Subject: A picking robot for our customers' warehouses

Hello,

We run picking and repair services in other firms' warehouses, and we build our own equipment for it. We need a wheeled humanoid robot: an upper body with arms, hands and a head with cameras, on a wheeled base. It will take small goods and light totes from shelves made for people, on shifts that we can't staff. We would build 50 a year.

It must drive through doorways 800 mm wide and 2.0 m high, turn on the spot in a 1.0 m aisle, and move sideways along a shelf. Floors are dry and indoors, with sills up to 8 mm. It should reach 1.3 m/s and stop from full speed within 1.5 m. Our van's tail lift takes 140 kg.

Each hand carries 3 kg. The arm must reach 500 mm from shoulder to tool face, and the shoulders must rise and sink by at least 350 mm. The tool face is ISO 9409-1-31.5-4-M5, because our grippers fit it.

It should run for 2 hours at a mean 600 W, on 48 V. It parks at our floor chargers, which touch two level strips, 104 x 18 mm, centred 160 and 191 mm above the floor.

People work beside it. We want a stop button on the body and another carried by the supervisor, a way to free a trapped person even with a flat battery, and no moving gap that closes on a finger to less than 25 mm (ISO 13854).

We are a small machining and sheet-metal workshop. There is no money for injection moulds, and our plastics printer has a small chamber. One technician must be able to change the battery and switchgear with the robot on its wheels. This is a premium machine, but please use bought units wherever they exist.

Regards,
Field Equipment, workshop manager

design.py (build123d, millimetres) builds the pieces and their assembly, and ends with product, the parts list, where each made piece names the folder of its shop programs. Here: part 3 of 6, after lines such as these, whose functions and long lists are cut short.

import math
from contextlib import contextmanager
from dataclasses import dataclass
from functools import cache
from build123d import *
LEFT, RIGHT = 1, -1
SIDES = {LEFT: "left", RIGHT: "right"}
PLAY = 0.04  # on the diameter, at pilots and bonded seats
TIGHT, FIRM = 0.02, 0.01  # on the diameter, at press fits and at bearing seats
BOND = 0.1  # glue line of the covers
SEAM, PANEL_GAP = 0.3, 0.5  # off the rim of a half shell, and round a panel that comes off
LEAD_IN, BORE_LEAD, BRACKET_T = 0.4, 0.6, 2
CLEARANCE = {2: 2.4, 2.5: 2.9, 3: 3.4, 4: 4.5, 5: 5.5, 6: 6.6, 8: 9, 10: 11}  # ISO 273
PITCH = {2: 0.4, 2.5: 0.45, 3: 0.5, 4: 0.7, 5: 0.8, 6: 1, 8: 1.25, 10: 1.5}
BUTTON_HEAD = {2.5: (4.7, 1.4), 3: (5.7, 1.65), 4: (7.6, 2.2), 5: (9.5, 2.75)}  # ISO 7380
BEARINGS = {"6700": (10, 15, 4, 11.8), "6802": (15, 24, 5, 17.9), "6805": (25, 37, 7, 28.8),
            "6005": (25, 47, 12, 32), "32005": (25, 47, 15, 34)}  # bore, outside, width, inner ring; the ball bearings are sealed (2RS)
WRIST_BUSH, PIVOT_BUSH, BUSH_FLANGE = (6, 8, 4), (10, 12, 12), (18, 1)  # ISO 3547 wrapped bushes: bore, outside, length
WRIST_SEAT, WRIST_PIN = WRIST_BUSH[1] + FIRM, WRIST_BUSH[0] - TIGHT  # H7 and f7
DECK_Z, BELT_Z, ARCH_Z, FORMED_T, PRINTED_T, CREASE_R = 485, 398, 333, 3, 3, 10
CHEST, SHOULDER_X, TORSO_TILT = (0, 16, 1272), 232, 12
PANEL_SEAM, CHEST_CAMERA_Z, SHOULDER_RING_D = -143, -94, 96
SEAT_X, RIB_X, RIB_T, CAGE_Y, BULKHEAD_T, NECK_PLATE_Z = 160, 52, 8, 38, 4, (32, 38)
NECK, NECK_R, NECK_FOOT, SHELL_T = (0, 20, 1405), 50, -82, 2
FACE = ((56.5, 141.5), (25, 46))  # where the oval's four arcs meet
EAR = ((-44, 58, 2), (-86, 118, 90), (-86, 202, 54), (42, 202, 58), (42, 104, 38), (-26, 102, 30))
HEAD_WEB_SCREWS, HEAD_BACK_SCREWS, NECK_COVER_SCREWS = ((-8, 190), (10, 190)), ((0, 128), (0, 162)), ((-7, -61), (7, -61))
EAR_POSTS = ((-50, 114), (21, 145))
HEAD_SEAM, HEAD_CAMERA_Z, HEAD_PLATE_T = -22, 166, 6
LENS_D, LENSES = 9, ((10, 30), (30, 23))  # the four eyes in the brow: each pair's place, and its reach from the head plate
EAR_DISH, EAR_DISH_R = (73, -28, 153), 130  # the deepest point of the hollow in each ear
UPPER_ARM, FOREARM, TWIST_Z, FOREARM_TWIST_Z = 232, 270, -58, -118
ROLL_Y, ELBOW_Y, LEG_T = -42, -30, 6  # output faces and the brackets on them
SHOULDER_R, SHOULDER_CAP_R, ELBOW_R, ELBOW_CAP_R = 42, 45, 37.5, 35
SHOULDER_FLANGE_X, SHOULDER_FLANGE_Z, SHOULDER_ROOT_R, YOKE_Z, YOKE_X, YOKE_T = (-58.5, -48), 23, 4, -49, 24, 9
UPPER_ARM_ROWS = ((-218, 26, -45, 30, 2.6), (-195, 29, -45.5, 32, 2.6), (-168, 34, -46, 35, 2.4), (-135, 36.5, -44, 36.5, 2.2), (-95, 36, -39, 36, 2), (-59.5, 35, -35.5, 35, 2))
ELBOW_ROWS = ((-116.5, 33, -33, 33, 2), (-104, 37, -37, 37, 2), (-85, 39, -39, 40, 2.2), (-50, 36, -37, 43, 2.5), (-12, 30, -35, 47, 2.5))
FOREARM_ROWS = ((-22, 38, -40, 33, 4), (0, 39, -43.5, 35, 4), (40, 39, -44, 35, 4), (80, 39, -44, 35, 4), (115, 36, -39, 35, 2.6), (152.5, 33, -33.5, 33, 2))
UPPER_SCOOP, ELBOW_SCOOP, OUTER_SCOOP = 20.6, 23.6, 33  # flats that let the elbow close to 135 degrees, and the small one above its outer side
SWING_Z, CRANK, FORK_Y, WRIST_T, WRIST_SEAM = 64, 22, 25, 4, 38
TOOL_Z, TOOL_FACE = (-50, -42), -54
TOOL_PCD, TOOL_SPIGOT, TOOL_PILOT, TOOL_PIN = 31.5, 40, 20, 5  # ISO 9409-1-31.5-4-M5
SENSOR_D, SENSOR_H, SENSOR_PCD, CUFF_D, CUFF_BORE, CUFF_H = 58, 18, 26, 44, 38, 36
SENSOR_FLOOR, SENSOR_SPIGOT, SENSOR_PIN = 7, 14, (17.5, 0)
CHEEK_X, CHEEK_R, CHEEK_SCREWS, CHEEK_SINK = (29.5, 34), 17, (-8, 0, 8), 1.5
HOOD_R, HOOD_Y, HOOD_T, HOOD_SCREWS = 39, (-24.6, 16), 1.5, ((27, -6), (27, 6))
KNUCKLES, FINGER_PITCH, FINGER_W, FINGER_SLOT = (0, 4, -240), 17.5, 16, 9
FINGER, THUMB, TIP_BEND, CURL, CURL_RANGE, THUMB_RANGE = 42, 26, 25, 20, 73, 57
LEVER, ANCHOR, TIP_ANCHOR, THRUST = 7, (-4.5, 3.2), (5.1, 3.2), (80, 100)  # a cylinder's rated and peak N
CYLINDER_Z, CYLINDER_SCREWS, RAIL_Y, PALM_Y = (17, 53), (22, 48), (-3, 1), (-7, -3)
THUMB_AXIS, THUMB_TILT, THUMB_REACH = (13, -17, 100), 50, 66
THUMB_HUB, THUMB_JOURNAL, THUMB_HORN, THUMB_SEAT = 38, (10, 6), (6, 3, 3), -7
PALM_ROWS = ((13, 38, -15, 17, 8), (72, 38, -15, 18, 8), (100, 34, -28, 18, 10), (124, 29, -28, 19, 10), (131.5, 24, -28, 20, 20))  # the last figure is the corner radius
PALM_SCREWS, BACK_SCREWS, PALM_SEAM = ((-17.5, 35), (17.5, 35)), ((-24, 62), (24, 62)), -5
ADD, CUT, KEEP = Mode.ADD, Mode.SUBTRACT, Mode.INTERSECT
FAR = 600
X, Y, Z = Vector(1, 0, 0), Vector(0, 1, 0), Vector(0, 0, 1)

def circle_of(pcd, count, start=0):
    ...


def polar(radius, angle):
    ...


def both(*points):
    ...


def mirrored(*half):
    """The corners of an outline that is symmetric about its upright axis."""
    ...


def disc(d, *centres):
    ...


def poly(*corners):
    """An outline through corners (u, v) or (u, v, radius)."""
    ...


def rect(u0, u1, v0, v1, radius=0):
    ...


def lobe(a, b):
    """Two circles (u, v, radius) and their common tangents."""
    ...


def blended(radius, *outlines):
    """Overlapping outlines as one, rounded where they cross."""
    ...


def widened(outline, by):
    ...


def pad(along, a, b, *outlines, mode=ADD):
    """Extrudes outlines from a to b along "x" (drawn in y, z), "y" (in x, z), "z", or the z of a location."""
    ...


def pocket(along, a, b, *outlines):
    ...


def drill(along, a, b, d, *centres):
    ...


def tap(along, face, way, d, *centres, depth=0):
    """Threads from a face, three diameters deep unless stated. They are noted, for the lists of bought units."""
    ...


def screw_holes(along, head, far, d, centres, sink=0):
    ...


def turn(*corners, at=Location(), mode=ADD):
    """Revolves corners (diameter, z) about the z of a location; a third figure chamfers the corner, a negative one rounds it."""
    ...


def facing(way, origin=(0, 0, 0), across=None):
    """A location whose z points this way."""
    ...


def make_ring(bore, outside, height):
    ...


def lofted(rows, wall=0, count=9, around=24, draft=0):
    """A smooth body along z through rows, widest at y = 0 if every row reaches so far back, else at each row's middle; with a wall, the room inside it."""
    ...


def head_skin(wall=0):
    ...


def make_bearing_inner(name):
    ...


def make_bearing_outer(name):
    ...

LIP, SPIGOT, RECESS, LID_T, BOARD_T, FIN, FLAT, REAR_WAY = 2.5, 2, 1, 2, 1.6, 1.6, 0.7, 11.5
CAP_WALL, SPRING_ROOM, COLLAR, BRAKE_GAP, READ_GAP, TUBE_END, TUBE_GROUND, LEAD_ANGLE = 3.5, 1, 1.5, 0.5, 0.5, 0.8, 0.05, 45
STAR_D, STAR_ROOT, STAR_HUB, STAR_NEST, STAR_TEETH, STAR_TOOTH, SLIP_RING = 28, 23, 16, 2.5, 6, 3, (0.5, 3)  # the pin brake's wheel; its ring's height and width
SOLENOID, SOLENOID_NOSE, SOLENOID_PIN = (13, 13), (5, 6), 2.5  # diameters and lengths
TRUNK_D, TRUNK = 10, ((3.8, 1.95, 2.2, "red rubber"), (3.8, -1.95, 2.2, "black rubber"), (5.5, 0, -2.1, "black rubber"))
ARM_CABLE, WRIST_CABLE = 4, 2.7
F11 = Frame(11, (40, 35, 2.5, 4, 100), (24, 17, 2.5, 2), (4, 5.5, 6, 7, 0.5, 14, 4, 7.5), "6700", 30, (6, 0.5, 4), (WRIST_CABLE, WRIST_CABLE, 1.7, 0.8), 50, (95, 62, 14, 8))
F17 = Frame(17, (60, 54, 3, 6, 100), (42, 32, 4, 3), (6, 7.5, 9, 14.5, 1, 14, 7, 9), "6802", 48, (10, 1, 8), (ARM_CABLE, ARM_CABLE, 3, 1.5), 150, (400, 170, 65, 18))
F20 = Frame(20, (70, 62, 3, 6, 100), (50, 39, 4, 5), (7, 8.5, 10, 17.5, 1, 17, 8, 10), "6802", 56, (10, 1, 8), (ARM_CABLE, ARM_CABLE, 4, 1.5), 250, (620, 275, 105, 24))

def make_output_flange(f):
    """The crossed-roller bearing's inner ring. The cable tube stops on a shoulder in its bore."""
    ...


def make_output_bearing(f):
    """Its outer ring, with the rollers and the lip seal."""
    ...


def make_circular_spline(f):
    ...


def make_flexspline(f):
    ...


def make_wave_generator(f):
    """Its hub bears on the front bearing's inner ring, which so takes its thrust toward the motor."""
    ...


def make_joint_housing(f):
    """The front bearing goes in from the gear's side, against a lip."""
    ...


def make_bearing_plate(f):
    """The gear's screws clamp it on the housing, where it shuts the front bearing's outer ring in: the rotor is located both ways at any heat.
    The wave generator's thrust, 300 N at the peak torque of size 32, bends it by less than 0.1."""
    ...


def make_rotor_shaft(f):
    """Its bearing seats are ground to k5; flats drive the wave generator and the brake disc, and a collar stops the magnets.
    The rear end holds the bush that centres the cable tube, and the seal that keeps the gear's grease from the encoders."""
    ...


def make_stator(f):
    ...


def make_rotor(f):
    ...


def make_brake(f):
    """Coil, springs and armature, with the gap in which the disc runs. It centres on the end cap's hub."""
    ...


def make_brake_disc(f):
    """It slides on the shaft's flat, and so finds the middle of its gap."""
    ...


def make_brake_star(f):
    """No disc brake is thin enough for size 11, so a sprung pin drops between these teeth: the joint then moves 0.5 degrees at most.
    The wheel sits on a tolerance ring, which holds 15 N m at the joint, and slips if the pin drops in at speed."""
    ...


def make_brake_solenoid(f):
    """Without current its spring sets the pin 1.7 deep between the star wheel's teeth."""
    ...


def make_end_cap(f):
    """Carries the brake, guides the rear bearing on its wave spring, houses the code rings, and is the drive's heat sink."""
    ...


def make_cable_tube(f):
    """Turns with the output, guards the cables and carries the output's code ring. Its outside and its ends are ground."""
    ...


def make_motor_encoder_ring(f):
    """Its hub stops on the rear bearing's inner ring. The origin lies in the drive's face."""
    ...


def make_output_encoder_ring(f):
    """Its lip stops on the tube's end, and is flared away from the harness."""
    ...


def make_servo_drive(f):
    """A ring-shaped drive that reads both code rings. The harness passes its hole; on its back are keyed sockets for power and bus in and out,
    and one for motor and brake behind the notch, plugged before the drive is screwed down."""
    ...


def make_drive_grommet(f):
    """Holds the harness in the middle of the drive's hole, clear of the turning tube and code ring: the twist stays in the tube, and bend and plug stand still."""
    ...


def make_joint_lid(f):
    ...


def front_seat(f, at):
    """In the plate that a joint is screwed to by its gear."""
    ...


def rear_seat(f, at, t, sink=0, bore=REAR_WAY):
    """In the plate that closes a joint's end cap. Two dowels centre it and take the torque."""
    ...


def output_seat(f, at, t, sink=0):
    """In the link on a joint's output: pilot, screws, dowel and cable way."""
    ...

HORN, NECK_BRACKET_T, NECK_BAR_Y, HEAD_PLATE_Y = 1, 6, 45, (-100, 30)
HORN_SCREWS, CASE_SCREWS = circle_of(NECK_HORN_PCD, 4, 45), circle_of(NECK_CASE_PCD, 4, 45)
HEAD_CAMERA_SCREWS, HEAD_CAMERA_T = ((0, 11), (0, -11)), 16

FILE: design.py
def make_neck_shell():
    with BuildPart() as p:
        turn((2 * NECK_R, NECK_FOOT), (2 * NECK_R - 3, NECK_R, 3 - NECK_R), (0, NECK_R), (0, NECK_R - SHELL_T),
             (2 * (NECK_R - SHELL_T) - 3, NECK_R - SHELL_T, 3 + SHELL_T - NECK_R), (2 * (NECK_R - SHELL_T), NECK_FOOT))
        pad("y", NECK_BAR_Y, NECK_R - 1.7, disc(9, *NECK_COVER_SCREWS))
        cover_screw_holes("y", NECK_BAR_Y, 1, 2.5, NECK_COVER_SCREWS)
        pocket("y", 0, -FAR, disc(FAR))
        pocket("z", 26, FAR, rect(-9, 9, -FAR, FAR))
    return p.part


def make_head_plate():
    (front, back), half = HEAD_PLATE_Y, HEAD_PLATE_T / 2
    with BuildPart() as p:
        pad("x", -half, half, poly((-12, -12, 11), (12, -12, 11), (12, 66, 20), (back, 112, 20), (back, 198, 8), (-70, 198, 10), (front, 184, 3), (front, 148, 3), (-12, 66, 20)))
        pocket("x", -half, half, poly((-2, 84, 6), (12, 120, 6), (12, 172, 6), (-84, 172, 6), (-84, 156, 6)))
        screw_holes("x", -half, half, 2.5, HORN_SCREWS)
        drill("x", -half, half, 3, *HEAD_WEB_SCREWS)
        screw_holes("x", -half, half, 4, EAR_POSTS)
        tap("y", back, -1, 3, *HEAD_BACK_SCREWS)
        tap("y", front, 1, 2.5, *[(x, HEAD_CAMERA_Z + z) for x, z in HEAD_CAMERA_SCREWS])
    return p.part


def make_head_camera():
    with BuildPart() as p:
        pad("z", 0, HEAD_CAMERA_T, rect(-37, 37, -7.5, 7.5, 7), rect(-5, 5, -15, 15, 3))
        for x, reach in both(*LENSES):
            pad("z", 0, reach, disc(LENS_D, (x, 0)))
        screw_holes("z", 0, HEAD_CAMERA_T, 2.5, HEAD_CAMERA_SCREWS)
    return p.part


def face_outline():
    temple, jaw, far_jaw, far_temple = mirrored(*FACE)
    with BuildSketch() as s:
        with BuildLine():
            TangentArc(temple, far_temple, tangent=(0, 1))
            TangentArc(far_temple, far_jaw, tangent=(0, -1))
            cheek = TangentArc(temple, jaw, tangent=(0, -1))
            TangentArc(jaw, far_jaw, tangent=cheek % 1)
        make_face()
    return s.sketch


@cache
def head_wall():
    with BuildPart() as neck:  # the room in which the neck swings
        run, drop = polar(100, 90 - 35)
        pad("x", -0.5, 0.5, poly((0, 0), (-run, -drop), (run, -drop)))
        offset(amount=NECK_R + 1)
    with BuildPart() as p:
        add(head_skin())
        add(neck.part, mode=CUT)
        add(head_skin(SHELL_T), mode=CUT)
    return p.part


def make_head_shell(way):
    half, back = HEAD_PLATE_T / 2, HEAD_PLATE_Y[1]
    with BuildPart() as mount:
        if way < 0:
            pad("x", half, half + 4, poly((-70, 182), (18, 182), (18, 198), (HEAD_SEAM - 2, 210), (HEAD_SEAM - 2, 260), (-70, 260)))
        else:
            pad("y", back, 100, disc(11, *HEAD_BACK_SCREWS))
        add(head_skin(SHELL_T / 2), mode=KEEP)
    with BuildPart() as p:
        add(head_wall())
        pocket("y", HEAD_SEAM, -way * FAR, disc(2 * FAR))
        pocket("x", -FAR, FAR, widened(poly(*EAR), PANEL_GAP))
        add(mount.part)
        if way < 0:
            pocket("y", -FAR, -80, widened(face_outline(), BOND))
            screw_holes("x", 0, 10, 3, HEAD_WEB_SCREWS)
        else:
            cover_screw_holes("y", back, 1, 3, HEAD_BACK_SCREWS, 60)
    return p.part


def make_face_window():
    with BuildPart() as p:
        add(head_wall())
        pad("y", -FAR, -80, face_outline(), mode=KEEP)
        drill("y", -FAR, 0, LENS_D + 1, *[(x, HEAD_CAMERA_Z) for x, _ in both(*LENSES)])
    return p.part


def make_ear(side):
    """Two screws from the right draw both ears onto the head plate."""
    seat = side * HEAD_PLATE_T / 2
    dish = Pos(side * (EAR_DISH[0] + EAR_DISH_R), *EAR_DISH[1:]) * Rot(0, 0, 90)
    with BuildPart() as posts:
        pad("x", seat, side * 100, disc(12, *EAR_POSTS))
        with Locations(dish):
            Sphere(EAR_DISH_R + SHELL_T)
        add(head_skin(SHELL_T / 2), mode=KEEP)
    with BuildPart() as p:
        add(head_wall())
        pad("x", 0, side * FAR, poly(*EAR), mode=KEEP)
        add(posts.solids())
        with Locations(dish):
            Sphere(EAR_DISH_R, mode=CUT)
        if side == LEFT:
            drill("x", seat, seat + 14, 2.7, *EAR_POSTS)
        else:
            screw_holes("x", seat - 100, seat, 4, EAR_POSTS, 100 - PRINTED_T)
    return p.part


# ---------------------------------------------------------------- Arms: both share all pieces but the shells that have an elbow flat

PITCH_JOINT = facing(X, (SEAT_X - SHOULDER_X, 0, 0))
SHOULDER_RING_T = SHOULDER_FLANGE_X[0] + SHOULDER_X - SEAT_X
ROLL_JOINT, TWIST_JOINT = facing(-Y, (0, ROLL_Y, 0)), facing(Z, (0, 0, TWIST_Z))
ELBOW_JOINT, FOREARM_JOINT = facing(-Y, (0, ELBOW_Y, 0), Z), facing(-Z, (0, 0, FOREARM_TWIST_Z))
SWING_JOINT, WRIST_JOINT = facing(-Y, (0, -FORK_Y - F11.nose, SWING_Z), Z), facing(X, (CHEEK_X[0] + RECESS, 0, 0), -Z)
QUARTER, EIGHTH, YOKE_Y = Rot(0, 0, 90), Rot(0, 0, 45), ROLL_Y + RECESS - YOKE_T
UPPER_T, UPPER_BEAM, ELBOW_BEAM = 11, (10.5, -14, -189.5), (10.5, -11)  # a beam's half width, back and end
UPPER_NECK, RUN_OUT_R, ROOT_R, ELBOW_CUP, CUP_R = (13, -180), 7, 5, (61.6, 70), 1  # the neck's half width and start; the cup's bore and outside
UPPER_Y = ELBOW_Y + RECESS - UPPER_T
ARM_WAY, YOKE_WAY_Z, UPPER_WAY_Z, HAND_WAY, CHEEK_WAY_Z, PALM_WAY_Y = 13, -41.5, -156, 8.5, -29, 2  # cable holes
UPPER_FOOT, ELBOW_FOOT, FOREARM_TOP = TWIST_Z + F17.z_end, FOREARM_TWIST_Z - F11.z_end, FOREARM + FOREARM_TWIST_Z
UPPER_FLAT, UPPER_SEAT, UPPER_SCREWS = 32.3, 34.5, both((6, UPPER_FOOT - LEG_T / 2))
ELBOW_FLAT, ELBOW_FOOT_T, ELBOW_SCREWS = 19, 8, both((4, ELBOW_FOOT + 2.5))
SHOULDER_SCREWS, SHOULDER_CAP_SCREWS, ELBOW_CAP_SCREW = ((-53, -29), (-53, 29)), ((-14, -54), (0, -54), (14, -54)), (0, -25.5)
FOREARM_SCREWS, CHEEK_CAP_SCREWS, SEAT_T = ((0, 100), (0, 128)), both((8.5, -19)), 2
CRANK_T, LINK_T, LINK_PIN, LINK_WASHER = 3.5, WRIST_BUSH[2], WRIST_BUSH[2] + 0.2, (3.2, 9, 0.8)
TONGUE, TONGUE_Z, TOOL_SCREWS = 1.2, (-48.5, -43.5), circle_of(TOOL_PCD, 4, 45)
LINK_Y = -FORK_Y - F11.nose + RECESS - CRANK_T


def cover_screw_holes(along, seat, way, d, centres, reach=30):
    drill(along, seat, seat + way * reach, CLEARANCE[d], *centres)
    drill(along, seat + way * SEAT_T, seat + way * reach, BUTTON_HEAD[d][0] + 0.9, *centres)


def make_shoulder_ring():
    """Spans from the pitch joint's output to the shoulder bracket, and closes the torso's opening.
    The output's dowel runs through it into the bracket, and alone bears the peak 107 N m with 280 MPa."""
    top = SHOULDER_RING_T
    with BuildPart() as p:
        turn((20, 0), (F20.flange + PLAY, 0), (F20.flange + PLAY, -RECESS), (58, -RECESS, LEAD_IN), (58, 4), (SHOULDER_RING_D, 4, 0.5), (SHOULDER_RING_D, top, 3),
             (F20.way - PLAY, top), (F20.way - PLAY, top + 3, LEAD_IN), (20, top + 3, 1))
        screw_holes("z", top, 0, F20.out_screw, F20.out)
        drill("z", 0, top, F20.dowel + TIGHT, F20.clock)
    return p.part


def make_shoulder_bracket():
    (back, face), front = SHOULDER_FLANGE_X, ROLL_Y + F20.nose - F20.plate
    with BuildPart() as p:
        pad("x", back, face, poly((front, -SHOULDER_FLANGE_Z), (36, -SHOULDER_FLANGE_Z, 3), (36, SHOULDER_FLANGE_Z, 3), (front, SHOULDER_FLANGE_Z)))
        pad("y", front, front + F20.plate, blended(11, disc(F20.d), rect(back, 0, -SHOULDER_FLANGE_Z, SHOULDER_FLANGE_Z)))
        fillet(p.edges().filter_by(Axis.Z).sort_by_distance((face, front + F20.plate, 0))[0], SHOULDER_ROOT_R)
        front_seat(F20, ROLL_JOINT)
        drill("x", back, face, F20.way)
        drill("x", back, face, F20.dowel + TIGHT, F20.clock)
        screw_holes("x", face, back, F20.out_screw, F20.out, F20.out_screw)
        for way in (1, -1):
            tap("z", way * SHOULDER_FLANGE_Z, -way, 2.5, *SHOULDER_SCREWS)
    return p.part


def shoulder_skin(wall):
    front, r, back = ROLL_Y + 1.5 - wall, SHOULDER_R - wall, 53 - wall
    with BuildPart() as p:
        turn((0, front), (2 * r, front), (2 * r, back, wall - 14), (0, back), at=facing(Y))
        pad("x", SHOULDER_FLANGE_X[0] + 0.4 - wall, 0, poly((front, wall - 26.5), (42 - wall, wall - 26.5, 8 - wall), (42 - wall, 26.5 - wall, 8 - wall), (front, 26.5 - wall)))
    return p.part


def make_shoulder_shell(half):
    with BuildPart() as p:
        add(shoulder_skin(0))
        add(shoulder_skin(SHELL_T), mode=CUT)
        pocket("z", 0, -half * FAR, disc(FAR))
        pad("z", half * SHOULDER_FLANGE_Z, half * 25, disc(8, *SHOULDER_SCREWS))
        cover_screw_holes("z", half * SHOULDER_FLANGE_Z, half, 2.5, SHOULDER_SCREWS)
    return p.part


def make_shoulder_yoke():
    inside = ROLL_Y + RECESS
    with BuildPart() as p:
        pad("y", YOKE_Y, inside, blended(11, disc(60), rect(-YOKE_X, YOKE_X, TWIST_Z - RECESS, 0)))
        pad("z", TWIST_Z - RECESS, YOKE_Z, blended(11, disc(F17.d), rect(-YOKE_X, YOKE_X, inside, 0)))
        output_seat(F20, ROLL_JOINT, YOKE_T, F20.out_screw)
        output_seat(F17, TWIST_JOINT, YOKE_Z - TWIST_Z + RECESS, F17.out_screw)
        drill("y", YOKE_Y, inside, ARM_WAY, (0, YOKE_WAY_Z))
        tap("y", YOKE_Y, 1, 2.5, *SHOULDER_CAP_SCREWS)
    return p.part


def make_shoulder_cap():
    rim, leg, foot = ROLL_Y + RECESS - 0.2, YOKE_Y, TWIST_Z - 0.5
    with BuildPart() as p:
        turn((0, -rim), (2 * SHOULDER_CAP_R, -rim), (2 * SHOULDER_CAP_R - 3, 54, -12), (30, 59, -40), (0, 59), at=facing(-Y))
        pad("z", foot, -15, poly(*mirrored((31, rim), (28, -56, 7))))
        pocket("y", rim, leg, disc(61), rect(-YOKE_X - 0.4, YOKE_X + 0.4, foot, 0))
        turn((0, -rim), (84, -rim), (81, 51, -9), (30, 56), (0, 56), at=facing(-Y), mode=CUT)
        pocket("y", leg, -54.5, rect(-4, 4, -46, -20))
        cover_screw_holes("y", leg, -1, 2.5, SHOULDER_CAP_SCREWS)
    return p.part


def make_yoke_collar():
    with BuildPart() as p:
        turn((58, YOKE_Z), (F17.d, YOKE_Z), (54, YOKE_Z + 5), (48, YOKE_Z + 5))
        pocket("z", YOKE_Z, 0, rect(-4, 4, -40, 0))
    return p.part


def upper_arm_plate():
    return blended(11, disc(60, (0, -UPPER_ARM)), poly(*mirrored((UPPER_NECK[0], -UPPER_ARM), UPPER_NECK, (UPPER_BEAM[0], UPPER_NECK[1] + 10, 20), (UPPER_BEAM[0], UPPER_FOOT))))


def make_upper_arm_bracket():
    """Its beam runs out into the neck by a slope and a radius. Bent the weak way, the neck has 60 MPa with the payload held level,
    105 at the shoulder's rated torque and 210 at its peak; 7075-T6 bears 160 for good and yields at 503."""
    inside, (half, back, end) = ELBOW_Y + RECESS, UPPER_BEAM
    with BuildPart() as p:
        pad("z", UPPER_FOOT - LEG_T, UPPER_FOOT, poly(*mirrored((half, UPPER_Y), (UPPER_FLAT, -11, 6), (UPPER_FLAT, 11, 6), (17, 30, 6))))
        pad("y", UPPER_Y, inside, upper_arm_plate())
        pad("x", -half, half, poly((UPPER_Y, UPPER_FOOT), (UPPER_Y, end - 6), (inside, end - 6), (inside, end, RUN_OUT_R), (back, end + back - inside), (back, UPPER_FOOT)))
        rear_seat(F17, TWIST_JOINT * QUARTER, LEG_T)
        output_seat(F17, Pos(0, 0, -UPPER_ARM) * ELBOW_JOINT * QUARTER, UPPER_T, F17.out_screw)
        drill("y", UPPER_Y, back, ARM_WAY, (0, UPPER_WAY_Z))
        pocket("y", UPPER_Y, UPPER_Y + 2, rect(-2.6, 2.6, -UPPER_ARM, UPPER_WAY_Z))  # the cable's groove
        tap("y", UPPER_Y, 1, 2.5, (0, ELBOW_CAP_SCREW[1] - UPPER_ARM), depth=UPPER_T)
        for way in (1, -1):
            tap("x", way * UPPER_FLAT, -way, 2.5, *UPPER_SCREWS)
    return p.part


def elbow_flat(angle, way, centre, wall, side=-1, start=-60):
    """Cuts away the left arm's inner (-1) or outer side, beyond a plane through the elbow's axis."""
    shift, (rise, run) = wall / math.cos(math.radians(angle)), polar(200, angle)
    pocket("y", start, 60, poly((-side * shift, centre), (side * (run - shift), centre + way * rise), (side * 100, centre)))


@cache
def upper_arm_sleeve():
    with BuildPart() as room:
        add(lofted(UPPER_ARM_ROWS, SHELL_T))
        elbow_flat(UPPER_SCOOP, 1, -UPPER_ARM, SHELL_T)
        elbow_flat(OUTER_SCOOP, 1, -UPPER_ARM, SHELL_T, 1, ELBOW_Y - SHELL_T)
        drill("y", ELBOW_Y + 2, 60, 2 * (ELBOW_R + 1 + SHELL_T), (0, -UPPER_ARM))
        pad("y", UPPER_Y - SEAM, ELBOW_Y + RECESS + SEAM, widened(upper_arm_plate(), SEAM))
        for way in (1, -1):
            drill("x", way * UPPER_FLAT, way * 50, 8.5, *UPPER_SCREWS)
    with BuildPart() as p:
        add(lofted(UPPER_ARM_ROWS))
        elbow_flat(UPPER_SCOOP, 1, -UPPER_ARM, 0)
        elbow_flat(OUTER_SCOOP, 1, -UPPER_ARM, 0, 1, ELBOW_Y)
        turn((0, -60), (2 * ELBOW_CAP_R + 0.6, -60), (2 * ELBOW_CAP_R + 0.6, ELBOW_Y), (2 * ELBOW_R + 2, ELBOW_Y), (2 * ELBOW_R + 2, 60), (0, 60),
             at=facing(Y, (0, 0, -UPPER_ARM)), mode=CUT)
        add(room.part, mode=CUT)
        for way in (1, -1):
            screw_holes("x", way * 50, way * UPPER_FLAT, 2.5, UPPER_SCREWS, 50 - UPPER_SEAT)
    return p.part


def half_shell(sleeve, side, half):
    with BuildPart() as p:
        add(sleeve)
        pocket("x", 0, -half * FAR, disc(2 * FAR))
        if side == RIGHT:
            mirror(about=Plane.YZ, mode=Mode.REPLACE)
    return p.part


def make_upper_arm_shell(side, half):
    return half_shell(upper_arm_sleeve(), side, half)


def make_elbow_cap():
    rim, leg = ELBOW_Y + 0.6, UPPER_Y
    with BuildPart() as p:
        turn((0, 48.5), (24, 48.5, -40), (2 * ELBOW_CAP_R, 45.5, -9), (2 * ELBOW_CAP_R, -rim), (64, -rim), (64, 43, -6), (24, 46), (0, 46), at=facing(-Y))
        pad("y", leg, -44.5, disc(8, ELBOW_CAP_SCREW))
        pocket("y", rim, leg - 0.3, rect(-18, 18, 20, 40))
        pocket("y", rim, leg - 2.5, rect(-3, 3, 20, 40))
        cover_screw_holes("y", leg, -1, 2.5, [ELBOW_CAP_SCREW])
    return p.part


def elbow_plate():
    return blended(ROOT_R, disc(ELBOW_CUP[1]), rect(-ELBOW_BEAM[0], ELBOW_BEAM[0], ELBOW_FOOT, 0))


def make_elbow_bracket():
    """A cup round the gear's ring, as deep as the beam, so that no thin tab lies between them.
    Bent the weak way, its root has 80 MPa with the payload held level, 140 at the arm twist's rated torque and 310 at its peak."""
    inside, (half, back), top = ELBOW_Y + F17.nose, ELBOW_BEAM, ELBOW_FOOT + ELBOW_FOOT_T
    with BuildPart() as p:
        pad("z", ELBOW_FOOT, top, poly(*mirrored((half, inside), (ELBOW_FLAT, -15, 6), (ELBOW_FLAT, 22.5, 10))))
        pad("y", inside - F17.plate, back, elbow_plate())
        pad("x", -half, half, poly((inside, ELBOW_FOOT), (inside, top + 5), (back, top + 5), (back, top, ROOT_R), (back + ROOT_R + 1, top), (back + ROOT_R + 1, ELBOW_FOOT)))
        turn((0, inside), (ELBOW_CUP[0], inside, -CUP_R), (ELBOW_CUP[0], back), (0, back), at=facing(Y, across=Z), mode=CUT)
        front_seat(F17, ELBOW_JOINT)
        rear_seat(F11, FOREARM_JOINT, ELBOW_FOOT_T)
        for way in (1, -1):
            tap("x", way * ELBOW_FLAT, -way, 2.5, *ELBOW_SCREWS)
    return p.part


def elbow_skin(wall):
    front = ELBOW_Y + 1.5
    with BuildPart() as p:
        add(lofted(ELBOW_ROWS, wall))
        elbow_flat(ELBOW_SCOOP, -1, 0, wall)
        turn((0, front - wall), (2 * (ELBOW_R - wall), front - wall), (2 * (ELBOW_R - wall), 52 - wall, wall - 8), (0, 52 - wall), at=facing(Y, across=Z))
        if wall:
            pad("y", front - wall, ELBOW_BEAM[1] + SEAM, widened(elbow_plate(), SEAM))
            for way in (1, -1):
                drill("x", way * ELBOW_FLAT, way * 50, 4.8, *ELBOW_SCREWS)
                drill("x", way * 22.4, way * 50, 8.5, *ELBOW_SCREWS)
        else:
            drill("y", -60, front, 2 * ELBOW_R + 3)
    return p.part


def elbow_seat(half):
    """Where the screws of the elbow's outer (1) and inner (-1) shell bear."""
    return 30 if half > 0 else 22.6


@cache
def elbow_sleeve():
    with BuildPart() as p:
        add(elbow_skin(0))
        add(elbow_skin(SHELL_T), mode=CUT)
        for way in (1, -1):
            screw_holes("x", way * 50, way * ELBOW_FLAT, 2.5, ELBOW_SCREWS, 50 - elbow_seat(way) - SEAT_T)
    return p.part


def make_elbow_shell(side, half):
    return half_shell(elbow_sleeve(), side, half)


def fork_leg(way, top):
    outline = blended(11, disc(F11.d, (0, SWING_Z)), poly((-8.5, top), (-8.5, -8.5, 8), (8.5, -8.5, 8), (8.5, top)))
    pad("y", way * FORK_Y, way * (FORK_Y + WRIST_T), outline)
    drill("y", way * FORK_Y, way * (FORK_Y + WRIST_T), WRIST_SEAT)
    tap("y", way * (FORK_Y + WRIST_T), -way, 2.5, *FOREARM_SCREWS, depth=WRIST_T)

def make_forearm_bracket():
    top = FOREARM_TOP + RECESS
    with BuildPart() as p:
        pad("z", top - LEG_T, top, poly(*mirrored((8.5, -FORK_Y), (18, -8, 11), (18, 8, 11), (8.5, FORK_Y))))
        fork_leg(-1, top)
        front_seat(F11, SWING_JOINT)
        output_seat(F11, Pos(0, 0, FOREARM) * FOREARM_JOINT, LEG_T)
        tap("y", FORK_Y, -1, 2.5, *both((4, top - LEG_T / 2)))
    return p.part


def make_forearm_leg():
    top = FOREARM_TOP + RECESS
    with BuildPart() as p:
        fork_leg(1, top)
        rear_seat(F11, SWING_JOINT, WRIST_T, F11.screw)
        screw_holes("y", FORK_Y + WRIST_T, FORK_Y, 2.5, both((4, top - LEG_T / 2)))
    return p.part


def make_forearm_shell(half):
    seat = half * (FORK_Y + WRIST_T)
    with BuildPart() as room:
        add(lofted(FOREARM_ROWS, SHELL_T))
        drill("y", seat, half * 60, 8.5, *FOREARM_SCREWS)
    with BuildSketch() as waste:
        add(rect(-60, 60, -40, WRIST_SEAM))
        add(lobe((0, 0 if half > 0 else 14, 18), (0, WRIST_SEAM, 26)), mode=CUT)
    with BuildPart() as p:
        add(lofted(FOREARM_ROWS))
        add(room.part, mode=CUT)
        pocket("y", 0, -half * FAR, disc(FAR))
        pocket("y", -60, 60, waste.sketch)
        cover_screw_holes("y", seat, half, 2.5, FOREARM_SCREWS)
    return p.part


def link_pin(z):
    """One with its lever. At the peak torque the link's 710 N bend it with 75 MPa, and press its bush with 30."""
    pad("y", LINK_Y - LINK_PIN, LINK_Y, disc(WRIST_PIN, (CRANK, z)))
    tap("y", LINK_Y - LINK_PIN, 1, 3, (CRANK, z))


def cross_plate():
    return poly(*mirrored((10, -F11.d / 2, 8), (FORK_Y - 0.4, -9), (FORK_Y - 0.4, 9), (10, F11.d / 2, 8)))


def make_wrist_cross():
    """Carries the pitch joint between two trunnions, with a boss for the link."""
    face, side = CHEEK_X[0] + RECESS - F11.nose, FORK_Y - 0.4
    with BuildPart() as p:
        pad("x", face, face + F11.plate, cross_plate())
        for way in (1, -1):
            pad("y", way * (F11.d / 2 + 0.2), way * side, poly((face, -9), (face, 9), (-9, 9, 8), (-9, -9, 8)))
            pad("y", way * side, way * (FORK_Y - 0.05), disc(WRIST_BUSH[1]))
            pad("y", way * side, way * (FORK_Y + WRIST_T), disc(WRIST_PIN))
        pad("y", -side, LINK_Y, disc(13, (CRANK, 0)))
        link_pin(0)
        front_seat(F11, WRIST_JOINT)
        tap("z", F11.d / 2, -1, 2, *HOOD_SCREWS)
    return p.part


def make_wrist_hood():
    """Swings with the cross and closes the forearm's mouth. The harness comes in at its open back."""
    half, seat = CHEEK_X[0] - PANEL_GAP, F11.d / 2
    with BuildPart() as room:
        pad("y", HOOD_Y[0] + HOOD_T, HOOD_Y[1], disc(2 * (HOOD_R - HOOD_T)))
        pad("x", HOOD_T - half, half - HOOD_T, disc(FAR), mode=KEEP)
        pocket("z", seat, HOOD_R, rect(half - 6, half, -10, 10))
    with BuildPart() as p:
        pad("y", *HOOD_Y, disc(2 * HOOD_R))
        pad("x", -half, half, rect(*HOOD_Y, 9 + SEAM, HOOD_R + 1), mode=KEEP)
        add(room.part, mode=CUT)
        pocket("x", half - F11.plate - SEAM, half, poly(*mirrored((FORK_Y + 1, 0), (FORK_Y + 1, 9), (11, seat))))
        drill("x", -half, 0, F11.d + 2 * SEAM)
        for x, y in HOOD_SCREWS:
            drill("z", seat, HOOD_R, CLEARANCE[2], (x, y))
            pocket("z", seat + SEAT_T, HOOD_R, lobe((x, y, 2.2), (half + 1, y, 2.2)))
    return p.part


def make_wrist_lid():
    """Closes the pitch joint, and is the bearing of the idle cheek."""
    with BuildPart() as p:
        pad("z", F11.z_end - WRIST_T, F11.z_end, disc(F11.d))
        rear_seat(F11, Location(), WRIST_T, F11.screw, 8.03)
    return p.part


def make_wrist_crank():
    with BuildPart() as p:
        pad("y", LINK_Y, LINK_Y + CRANK_T, lobe((0, SWING_Z, 14), (CRANK, SWING_Z, 6.5)))
        output_seat(F11, SWING_JOINT * EIGHTH, CRANK_T)
        link_pin(SWING_Z)
    return p.part


def make_wrist_link():
    with BuildPart() as p:
        pad("z", 0, LINK_T, blended(3, disc(12, (0, 0), (0, SWING_Z)), rect(-4, 4, 0, SWING_Z)))
        drill("z", 0, LINK_T, WRIST_SEAT, (0, 0), (0, SWING_Z))
    return p.part


def make_wrist_cheek(way):
    inside, outside = (way * x for x in CHEEK_X)
    with BuildPart() as p:
        pad("x", inside, outside, lobe((0, 0, CHEEK_R), (0, TOOL_Z[0], 13)))
        pocket("z", -FAR, TOOL_Z[0], disc(FAR))
        screw_holes("x", outside, inside, 2.5, [(y, sum(TOOL_Z) / 2) for y in CHEEK_SCREWS], CHEEK_SINK)
        if way > 0:
            pocket("x", inside, inside + TONGUE, rect(-CHEEK_R, CHEEK_R, TONGUE_Z[0] - FIRM, TONGUE_Z[1] + FIRM))
            output_seat(F11, WRIST_JOINT * EIGHTH, CHEEK_X[1] - CHEEK_X[0])
            drill("x", inside, outside, HAND_WAY, (0, CHEEK_WAY_Z))
        else:
            drill("x", inside, outside, 8 + TIGHT)
        drill("x", inside, outside, 2.5, *CHEEK_CAP_SCREWS)
    return p.part


def make_cheek_bush():
    with BuildPart() as p:
        turn((5.5, 1), (11, 1, 0.3), (11, 0), (8, 0), (8, -8.5, 0.3), (5.5, -8.5))
    return p.part


def make_cheek_cap():
    with BuildPart() as room:
        pad("z", 0, 5.8, lobe((0, 0, CHEEK_R - 1.6), (0, -24, 13.4)))
        fillet(room.faces().sort_by(Axis.Z)[-1].edges(), 4)
        drill("z", 0, 5.8, 8, *CHEEK_CAP_SCREWS)
    with BuildPart() as p:
        pad("z", 0, 7.4, lobe((0, 0, CHEEK_R), (0, -24, 15)))
        fillet(p.faces().sort_by(Axis.Z)[-1].edges(), 5.6)
        add(room.part, mode=CUT)
        cover_screw_holes("z", 0, 1, 2.5, CHEEK_CAP_SCREWS)
    return p.part


def make_tool_flange():
    """Its tongue takes the wrist's torque from a groove in the drive cheek."""
    with BuildPart() as p:
        pad("z", *TOOL_Z, rect(-CHEEK_X[0], CHEEK_X[0], -29, 29, 17))
        pad("z", *TONGUE_Z, rect(0, CHEEK_X[0] + TONGUE, -12, 12))
        pad("z", TOOL_FACE, TOOL_Z[0], disc(TOOL_SPIGOT - TIGHT))
        pocket("z", TOOL_FACE, TOOL_Z[1], disc(TOOL_PILOT + FIRM), disc(5, *TOOL_SCREWS), disc(TOOL_PIN + FIRM, (TOOL_PCD / 2, 0)))
        for way, face in ((1, CHEEK_X[0] + TONGUE), (-1, -CHEEK_X[0])):
            tap("x", face, -way, 2.5, *[(y, sum(TOOL_Z) / 2) for y in CHEEK_SCREWS], depth=9)
    return p.part


def make_force_sensor():
    """It centres on the flange's spigot and is bolted on from the tool's side."""
    rim, spigot = TOOL_Z[0] - TOOL_FACE - SEAM, SENSOR_SPIGOT - PLAY
    with BuildPart() as p:
        turn((8, 0), (TOOL_SPIGOT + TIGHT, 0), (TOOL_SPIGOT + TIGHT, rim, BORE_LEAD), (SENSOR_D - 6, rim), (SENSOR_D - 6, 0), (SENSOR_D, 0, 1), (SENSOR_D, -12, 1),
             (SENSOR_D - 8, -12), (SENSOR_D - 8, -SENSOR_H), (spigot, -SENSOR_H), (spigot, -SENSOR_H - SPIGOT, LEAD_IN), (8, -SENSOR_H - SPIGOT))
        screw_holes("z", -SENSOR_H, 0, 5, TOOL_SCREWS, SENSOR_H - SENSOR_FLOOR)
        drill("z", 0, -TOOL_PIN, TOOL_PIN - FIRM, (TOOL_PCD / 2, 0))
        drill("z", -SENSOR_H, 3 - SENSOR_H, 2 - FIRM, SENSOR_PIN)
        tap("z", -SENSOR_H, 1, 3, *circle_of(SENSOR_PCD, 4))
    return p.part


# ---------------------------------------------------------------- Hands: a finger's origin is on its knuckle

CUFF_TOP = TOOL_FACE - SENSOR_H - KNUCKLES[2]
CUFF_FLOOR, CUFF_SCREW_Z, STUB_Z = 4, -26, (128, 150)
FINGERS = {name: FINGER_PITCH * k for name, k in (("index", 1.5), ("middle", 0.5), ("ring", -0.5), ("little", -1.5))}
KNUCKLE_T, ROD_D, ROD_EYE, SLOT_ANGLE, GUIDE_Z, GUIDE_WALL = 4, 4, 4.6, CURL_RANGE / 2, (-7.7, 7), 2
ROD_Z = LEVER * math.tan(math.radians(SLOT_ANGLE - CURL))
THUMB_SERVO_SCREWS, HAND_BOARD, HAND_BOARD_Z, HAND_BOARD_SCREW = ((7, 119), (19, 106)), (50, 32), 87, 21
THUMB_BLOCK_Z = (-THUMB_HUB - SEAM - THUMB_JOURNAL[1], -THUMB_HUB - SEAM)
THUMB_BLOCK_SCREWS = [(THUMB_AXIS[0] + u, THUMB_AXIS[2] + sum(THUMB_BLOCK_Z) / 2) for u in (-5, 5)]


def make_hand_cuff():
    with BuildPart() as p:
        turn((SENSOR_SPIGOT, 0), (CUFF_D, 0, 0.5), (CUFF_D, -CUFF_H, 0.5), (CUFF_BORE, -CUFF_H, 0.5), (CUFF_BORE, -CUFF_FLOOR), (SENSOR_SPIGOT, -CUFF_FLOOR))
        drill("z", -CUFF_FLOOR, 0, 2 + TIGHT, SENSOR_PIN)
        screw_holes("z", -CUFF_FLOOR, 0, 3, circle_of(SENSOR_PCD, 4))
        for mouth in cuff_screws():
            turn((0, 1), (8.72, 1), (3.4, -1.66), (3.4, -4), (0, -4), at=mouth, mode=CUT)
    return p.part


def cuff_screws():
    return [Rot(0, 0, 90 * k) * facing(X, (CUFF_D / 2 - 0.3, 0, CUFF_SCREW_Z)) for k in range(4)]


def make_palm_frame():
    axis = (0, -KNUCKLES[1])
    with BuildPart() as p:
        pad("y", *PALM_Y, poly(*mirrored((32, 15), (32, 72, 11), (24, 112, 11), (22, STUB_Z[0]))))
        pad("z", *STUB_Z, disc(CUFF_BORE - PLAY, axis))
        drill("z", *STUB_Z, HAND_WAY, (0, PALM_WAY_Y))
        for way in (1, -1):
            tap("x", way * CUFF_BORE / 2, -way, 3, (axis[1], CUFF_TOP + CUFF_SCREW_Z))
            tap("y", axis[1] + way * CUFF_BORE / 2, -way, 3, (0, CUFF_TOP + CUFF_SCREW_Z), depth=7)
        screw_holes("y", *PALM_Y, 2, [(x, z) for x in FINGERS.values() for z in CYLINDER_SCREWS] + both(*THUMB_SERVO_SCREWS, *THUMB_BLOCK_SCREWS))
        drill("y", *PALM_Y, 2.5, *PALM_SCREWS, *BACK_SCREWS)
        drill("y", *PALM_Y, 2, *both((HAND_BOARD_SCREW, HAND_BOARD_Z)))
    return p.part


def make_knuckle():
    """The rod's eye runs in its greased guide, which takes the side thrust of the phalanx's slot: the cylinder only pushes and pulls."""
    (low, high), near, far = GUIDE_Z, LEVER - ROD_EYE / 2 - 0.03, LEVER + ROD_EYE / 2 + 0.03
    guide = ((near, low - GUIDE_WALL, 4), (far + GUIDE_WALL, low - GUIDE_WALL, 4), (far + GUIDE_WALL, high, 0.8), (far, high, 0.8), (far, low, 2), (near, low, 2), (near, 8, 2))
    with BuildPart() as p:
        pad("x", -KNUCKLE_T / 2, KNUCKLE_T / 2, poly((RAIL_Y[0], CYLINDER_Z[1]), (RAIL_Y[0], 12, 4), (-7.2, 6, 2), (-7.2, 1, 2), *guide, (RAIL_Y[1], 13, 4), (RAIL_Y[1], CYLINDER_Z[1])))
        pad("y", *RAIL_Y, rect(-5, 5, 15, CYLINDER_Z[1]))
        drill("x", -5, 5, 3.03)
        drill("x", -5, 5, 2 + TIGHT, ANCHOR)
        screw_holes("y", *RAIL_Y, 2, [(0, z) for z in CYLINDER_SCREWS])
    return p.part


def make_finger_cylinder():
    with BuildPart() as p:
        pad("z", *CYLINDER_Z, rect(-6, 6, RAIL_Y[1], 13, 2))
        drill("z", CYLINDER_Z[0], CYLINDER_Z[0] + 22, ROD_D + 0.06, (0, LEVER))
        tap("y", RAIL_Y[1], 1, 2, *[(0, z) for z in CYLINDER_SCREWS], depth=3.4)
    return p.part


def make_finger_rod():
    with BuildPart() as p:
        pad("z", ROD_Z, ROD_Z + 30, disc(ROD_D, (0, LEVER)))
        pad("x", -4, 4, disc(ROD_EYE, (LEVER, ROD_Z)))
        drill("x", -4, 4, 2 + TIGHT, (LEVER, ROD_Z))
    return p.part


def make_phalanx(length):
    half = FINGER_W / 2
    with BuildPart() as p:
        pad("x", -half, half, poly((-6.5, 5, 4), (-6.5, -length - 5.5, 5), (6, -length - 5.5, 5), (9.5, 10 - length, 20), (10.5, 9, 3), (0, 7.5, 5)))
        chamfer(p.faces().filter_by(Axis.X).edges(), 1.4)
        pocket("x", -FINGER_SLOT / 2, FINGER_SLOT / 2, poly((-9, 12), (-9, -length - 9), (14, -length - 9), (14, 8 - length), (6.8, 8 - length), (6.8, -10.5), (14, -10.5), (14, 12)))
        drill("x", -half, half, 3 + PLAY, (0, 0), (0, -length))
        pocket("x", -half, half, lobe((*polar(LEVER - 0.1, SLOT_ANGLE), 1.1), (*polar(LEVER + 1.9, SLOT_ANGLE), 1.1)))
    return p.part


TIP = Pos(0, 0, -9) * Rot(-TIP_BEND, 0, 0)


def make_end_phalanx():
    with BuildPart() as p:
        pad("x", 0.3 - FINGER_SLOT / 2, KNUCKLE_T / 2, lobe((0, 0, 4.2), (*TIP_ANCHOR, 2.8)), lobe((0, 0, 4.2), (-1, -12, 3.5)))
        pad(TIP, -10, -2.2, rect(-7.5, 7.5, -6, 6, 4.5))
        pad(TIP, -20, -10, rect(-4, 4, -2.5, 2.5, 2))
        drill("x", -5, 5, 3.2)
        drill("x", -5, 5, 2 + PLAY, TIP_ANCHOR)
    return p.part


def make_fingertip():
    with BuildPart() as p:
        pad("z", -16, 0, rect(-7.5, 7.5, -6, 6, 5.5))
        fillet(p.faces().sort_by(Axis.Z)[0].edges(), 5)
        pocket("z", -10, 0, rect(-4, 4, -2.5, 2.5, 2))
    return p.part


def link_ends(length):
    tip = Rot(-CURL, 0, 0) * Pos(0, 0, -length) * Rot(-CURL, 0, 0) * Pos(0, *TIP_ANCHOR)
    return Vector(0, *ANCHOR), tip.position


def make_finger_link(length):
    a, b = link_ends(length)
    span = (b - a).length
    with BuildPart() as p:
        pad("z", 0, 1.5, blended(2, disc(4.6, (0, 0), (span, 0)), rect(0, span, -1.1, 1.1)))
        drill("z", 0, 1.5, 2.03, (0, 0), (span, 0))
    return p.part


def make_finger_pad():
    with BuildPart() as p:
        pad("z", 0, 2, rect(-7, 7, -11, 11, 3))
    return p.part


def make_thumb_servo():
    with BuildPart() as p:
        pad("z", 1, 23, rect(-10, 10, -8, 10, 2))
        drill("z", 1, 7, 5.06)
        tap("y", 10, -1, 2, *both(*((x - THUMB_AXIS[0], z - THUMB_AXIS[2]) for x, z in THUMB_SERVO_SCREWS)))
    return p.part


def thumb_horn(gap=0):
    reach, half, _ = THUMB_HORN
    return rect(-reach - gap, reach + gap, -half - gap, half + gap, 1)


def make_thumb_shaft():
    """The servo's output with its steel horn."""
    with BuildPart() as p:
        pad("z", 0, 6.9, disc(5))
        pad("z", -THUMB_HORN[2], 0, thumb_horn())
        tap("z", -THUMB_HORN[2], 1, 2.5, (0, 0))
    return p.part


def make_thumb_block():
    """The thumb's second bearing, 45 below the servo's: 30 N at the tip load each with 80."""
    back = PALM_Y[0] - THUMB_AXIS[1]
    with BuildPart() as p:
        pad("z", *THUMB_BLOCK_Z, poly(*mirrored((7, back), (7, -7, 6.5))))
        drill("z", *THUMB_BLOCK_Z, THUMB_JOURNAL[0] + 0.2)
        tap("y", back, -1, 2, *[(x - THUMB_AXIS[0], z - THUMB_AXIS[2]) for x, z in THUMB_BLOCK_SCREWS])
    return p.part


THUMB_FINGER = Pos(0, 0, -14) * Rot(-THUMB_TILT, 0, 0) * Pos(0, 4, -THUMB_REACH) * Rot(0, 0, 180)


def make_thumb_base():
    """The ball of the thumb: a hub between the servo's horn and the bearing block, and a sleeve round the thumb's cylinder."""
    journal, length = THUMB_JOURNAL
    with BuildPart() as p:
        pad(THUMB_FINGER, 13.5, 56, rect(-9, 9, -9, 16, 5))
        pad(THUMB_FINGER, 56, 65, rect(-6.5, 6.5, -4, 13, 3))
        turn((0, 0), (16, 0), (16, -THUMB_HUB), (journal, -THUMB_HUB), (journal, -THUMB_HUB - length), (0, -THUMB_HUB - length))
        pocket(THUMB_FINGER, 13, CYLINDER_Z[1] + 0.3, rect(-6.3, 6.3, RAIL_Y[0], 13.3))
        drill(THUMB_FINGER, 53, 58, 3, (0, LEVER))
        drill(THUMB_FINGER * facing(X), -10, 10, 3, (LEVER, 57.5))
        screw_holes(THUMB_FINGER * facing(-Y), 30, -RAIL_Y[0], 2, [(0, z) for z in CYLINDER_SCREWS], 30 + PALM_Y[0])
        pocket("z", -THUMB_HORN[2], 0, thumb_horn(0.05))
        screw_holes("z", -THUMB_HUB - length, 0, 2.5, [(0, 0)], THUMB_HUB + length + THUMB_SEAT)
    return p.part


def palm_skin(wall):
    with BuildPart() as p:
        for z, half, front, back, radius in PALM_ROWS:
            with BuildSketch(Plane.XY.offset(z)):
                add(rect(wall - half, half - wall, front + wall, back - wall, radius - wall))
        loft(ruled=True)
    return p.part


def palm_half(way, face, screws):
    add(palm_skin(0))
    add(palm_skin(SHELL_T), mode=CUT)
    pocket("y", PALM_SEAM, -way * FAR, disc(FAR))
    seat = PALM_Y[way > 0]
    pad("y", seat, face - way, disc(5, *screws))
    pad("y", face - way * 4, face - way, disc(8, *screws))
    screw_holes("y", face + way, seat, 2.5, screws, 3)


def make_hand_back():
    with BuildPart() as p:
        palm_half(1, PALM_ROWS[1][3], BACK_SCREWS)
        pocket("x", -FAR, FAR, lobe((4, 105, 3), (4, 111, 3)))  # vents
    return p.part


def make_palm_shell(side):
    x, _, z = THUMB_AXIS
    with BuildPart() as p:
        palm_half(-1, PALM_ROWS[0][2], PALM_SCREWS)
        pocket("y", -40, PALM_SEAM, poly((x - 10.5, z + 1, 3), (x - 10.5, z - 49, 4), (45, z - 54), (45, z + 1)))
        if side == RIGHT:
            mirror(about=Plane.YZ, mode=Mode.REPLACE)
    return p.part


def make_palm_pad():
    with BuildPart() as p:
        pad("z", -1, 1, poly((-29, 17, 4), (29, 17, 4), (29, 46, 4), (0, 50, 6), (-2, 71, 3), (-29, 71, 8)))
    return p.part


def make_board(width, height, holes, d):
    with BuildPart() as p:
        pad("z", 0, BOARD_T, rect(-width / 2, width / 2, -height / 2, height / 2))
        drill("z", 0, BOARD_T, d + 0.2, *holes)
    return p.part


def make_hand_board():
    return make_board(*HAND_BOARD, both((HAND_BOARD_SCREW, 0)), 2)


# ---------------------------------------------------------------- Parts list

makers, pieces = {}, {}
ALU, STRONG_ALU, SHEET_ALU, STEEL = "aluminium 6061-T6", "aluminium 7075-T6", "aluminium 5052-H32", "mild steel S235"
WHITE, BLACK, GRAPHITE, ANODISED = "#eeece8 paint", "#1b1c1e paint", "#38383c paint", "aluminium"


def made(name, material, finish, make, *sizes, **words):
    makers[name] = (make, sizes)
    pieces[name] = {"folder": name.lower().replace(" ", "_"), "material": material, "finish": finish, **words}


def bought(name, sold_as, grams, material, finish, make, *sizes, **words):
    makers[name] = (make, sizes)
    pieces[name] = {"bought": sold_as, "grams": round(grams, 1), "material": material, "finish": finish, **words}


def standard(name, sold_as, make, *sizes, **words):
    makers[name] = (make, sizes)
    pieces[name] = {"bought": sold_as, **words}
    return name


def fine_thread(male, d, end):
    return [{"male": male, "d": d, "pitch": 1, "from": [0, 0, 0], "to": [0, 0, end]}]


def list_joint_parts(f):
    gear, motor, brake, drive = f.grams
    unit = f"strain wave reducer size {f.size}, {f.ratio}:1, with sealed crossed-roller output"
    for name, share, make in (("Output flange", 0.36, make_output_flange), ("Crossed rollers", 0.22, make_output_bearing), ("Circular spline", 0.275, make_circular_spline),
                              ("Flexspline", 0.035, make_flexspline), ("Wave generator", 0.11, make_wave_generator)):
        bought(f"{name} {f.size}", unit, share * gear, "steel", "steel", make, f)
    unit = f"frameless servo motor {f.stator} x {f.stack}, 48 V {f.watts} W"
    bought(f"Stator {f.size}", unit, 0.72 * motor, "steel", "copper", make_stator, f)
    bought(f"Rotor {f.size}", unit, 0.28 * motor, "steel", "blackened steel", make_rotor, f)
    if f.pin_brake:
        (thread, nose), (height, width) = SOLENOID_NOSE, SLIP_RING
        bought("Brake solenoid", "tubular pull solenoid 13 x 13, 24 V, 3 W to pull and 0.5 W to hold, stroke 2, with return spring and hardened pin", brake, "steel", "zinc steel",
               make_brake_solenoid, f, threads=[{"male": True, "d": thread, "pitch": PITCH[thread], "from": [0, 0, 0], "to": [0, 0, -nose]}])
        bought("Tolerance ring", f"tolerance ring {f.hub:g} x {width}, slipping at 0.15 N m", 0.2, "spring steel", "steel",
               make_ring, f.hub - PLAY, f.hub + 2 * height + PLAY, width)
        made("Brake star", "alloy steel 42CrMo4", "blackened steel", make_brake_star, f)
    else:
        unit = f"spring-applied brake {f.stator - 1} x {f.brake - BRAKE_GAP}, 24 V"
        bought(f"Brake {f.size}", unit, 0.92 * brake, "steel", "blackened steel", make_brake, f)
        bought(f"Brake disc {f.size}", unit, 0.08 * brake, "steel", "steel", make_brake_disc, f)
    loop = {TRUNK_D: "60 A screw terminals for 6 mm2", ARM_CABLE: "15 A plugs", WRIST_CABLE: "5 A plugs"}[f.cable]
    bought(f"Servo drive {f.size}", f"hollow-shaft servo drive 48 V {math.ceil(f.watts / 16)} A peak, with two encoder read heads, 24 V brake output with release input, "
           f"and the supply looped through {loop}", drive, "FR4", "green plastic", make_servo_drive, f)
    bought(f"Drive grommet {f.eye}", f"flared rubber grommet for a hole of {f.eye}", f.eye / 40, "rubber", "black rubber", make_drive_grommet, f)
    bought(f"Motor code ring {f.shaft}", f"magnetic code ring, 17 bit, bore {f.shaft}", f.shaft / 4, "steel", "black plastic", make_motor_encoder_ring, f)
    bought(f"Output code ring {f.shaft}", f"magnetic code ring, 19 bit, bore {f.tube[0]}", f.shaft / 8, "steel", "black plastic", make_output_encoder_ring, f)
    bought(f"Wave spring {f.seat}", f"wave spring for a bearing of {f.seat}, 2 free and {SPRING_ROOM} fitted, {f.seat} N", f.seat / 60, "spring steel", "steel",
           make_ring, f.shoulder, f.seat - 0.2, SPRING_ROOM)
    bought(f"Tube seal {f.tube[0]}", f"rotary X-ring {f.tube[0]} x 1, FKM", f.tube[0] / 60, "rubber FKM", "black rubber", make_ring, f.tube[0] - TUBE_GROUND, f.tube[0] + 1.9, 1)
    made(f"Joint housing {f.size}", ALU, ANODISED, make_joint_housing, f)
    made(f"Bearing plate {f.size}", "stainless steel 304", "stainless steel", make_bearing_plate, f)
    made(f"End cap {f.size}", ALU, ANODISED, make_end_cap, f)
    made(f"Rotor shaft {f.size}", "stainless steel 303", "stainless steel", make_rotor_shaft, f)
    made(f"Cable tube {min(f.size, 25)}", "stainless steel 304", "stainless steel", make_cable_tube, f)
    if f in (F17, F20):
        made(f"Joint lid {f.size}", SHEET_ALU, ANODISED, make_joint_lid, f)


def list_bearings():
    for name, (bore, outside, width, _) in BEARINGS.items():
        for ring, share, make in (("inner", 0.3, make_bearing_inner), ("outer", 0.7, make_bearing_outer)):
            if name == "6700":
                bought(f"Bearing {name} {ring}", f"sealed ball bearing {name}-2RS, {bore} x {outside} x {width}", share * 2, "steel", "steel", make, name)
            elif name[0] == "6":
                standard(f"Bearing {name} {ring}", f"BEARING {name}", make, name)
            else:
                bought(f"Bearing {name} {ring}", f"tapered roller bearing {name}, {bore} x {outside} x {width}", share * 115, "steel", "steel", make, name)


def list_arm_parts():
    made("Shoulder ring", ALU, WHITE, make_shoulder_ring)
    made("Shoulder bracket", STRONG_ALU, WHITE, make_shoulder_bracket)
    made("Shoulder yoke", STRONG_ALU, WHITE, make_shoulder_yoke)
    made("Upper arm bracket", STRONG_ALU, WHITE, make_upper_arm_bracket)
    made("Elbow bracket", STRONG_ALU, WHITE, make_elbow_bracket)
    made("Forearm bracket", STRONG_ALU, ANODISED, make_forearm_bracket)
    made("Forearm leg", STRONG_ALU, ANODISED, make_forearm_leg)
    made("Wrist cross", STRONG_ALU, ANODISED, make_wrist_cross)
    made("Wrist lid", STRONG_ALU, ANODISED, make_wrist_lid)
    made("Wrist crank", STRONG_ALU, ANODISED, make_wrist_crank)
    made("Wrist link", "alloy steel 42CrMo4", "nickel", make_wrist_link)
    made("Wrist hood", "PA12", WHITE, make_wrist_hood)
    made("Drive cheek", STRONG_ALU, WHITE, make_wrist_cheek, 1)
    made("Idle cheek", STRONG_ALU, WHITE, make_wrist_cheek, -1)
    made("Cheek bush", "phosphor bronze", "bronze", make_cheek_bush)
    made("Cheek cap", "PA12", WHITE, make_cheek_cap)
    made("Tool flange", ALU, WHITE, make_tool_flange)
    made("Shoulder cap", "PA12", WHITE, make_shoulder_cap)
    made("Yoke collar", "PA12", WHITE, make_yoke_collar)
    made("Elbow cap", "PA12", WHITE, make_elbow_cap)
    for half, a, b, c in ((1, "A", "outer", "back"), (-1, "B", "inner", "front")):
        made(f"Shoulder shell {a}", "PA12", WHITE, make_shoulder_shell, half)
        made(f"Forearm {c} shell", "PA12", WHITE, make_forearm_shell, half)
        for side, word in SIDES.items():
            made(f"Upper arm {b} shell {word}", "PA12", WHITE, make_upper_arm_shell, side, half)
            made(f"Elbow {b} shell {word}", "PA12", WHITE, make_elbow_shell, side, half)
    bought("Link washer", "large washer ISO 7093, 3.2 x 9 x 0.8", 0.4, "steel", "zinc steel", make_ring, *LINK_WASHER)
    bought("Force sensor", "six-axis force sensor 58, 8 V, CAN FD", 150, "aluminium", "#55524e paint", make_force_sensor)
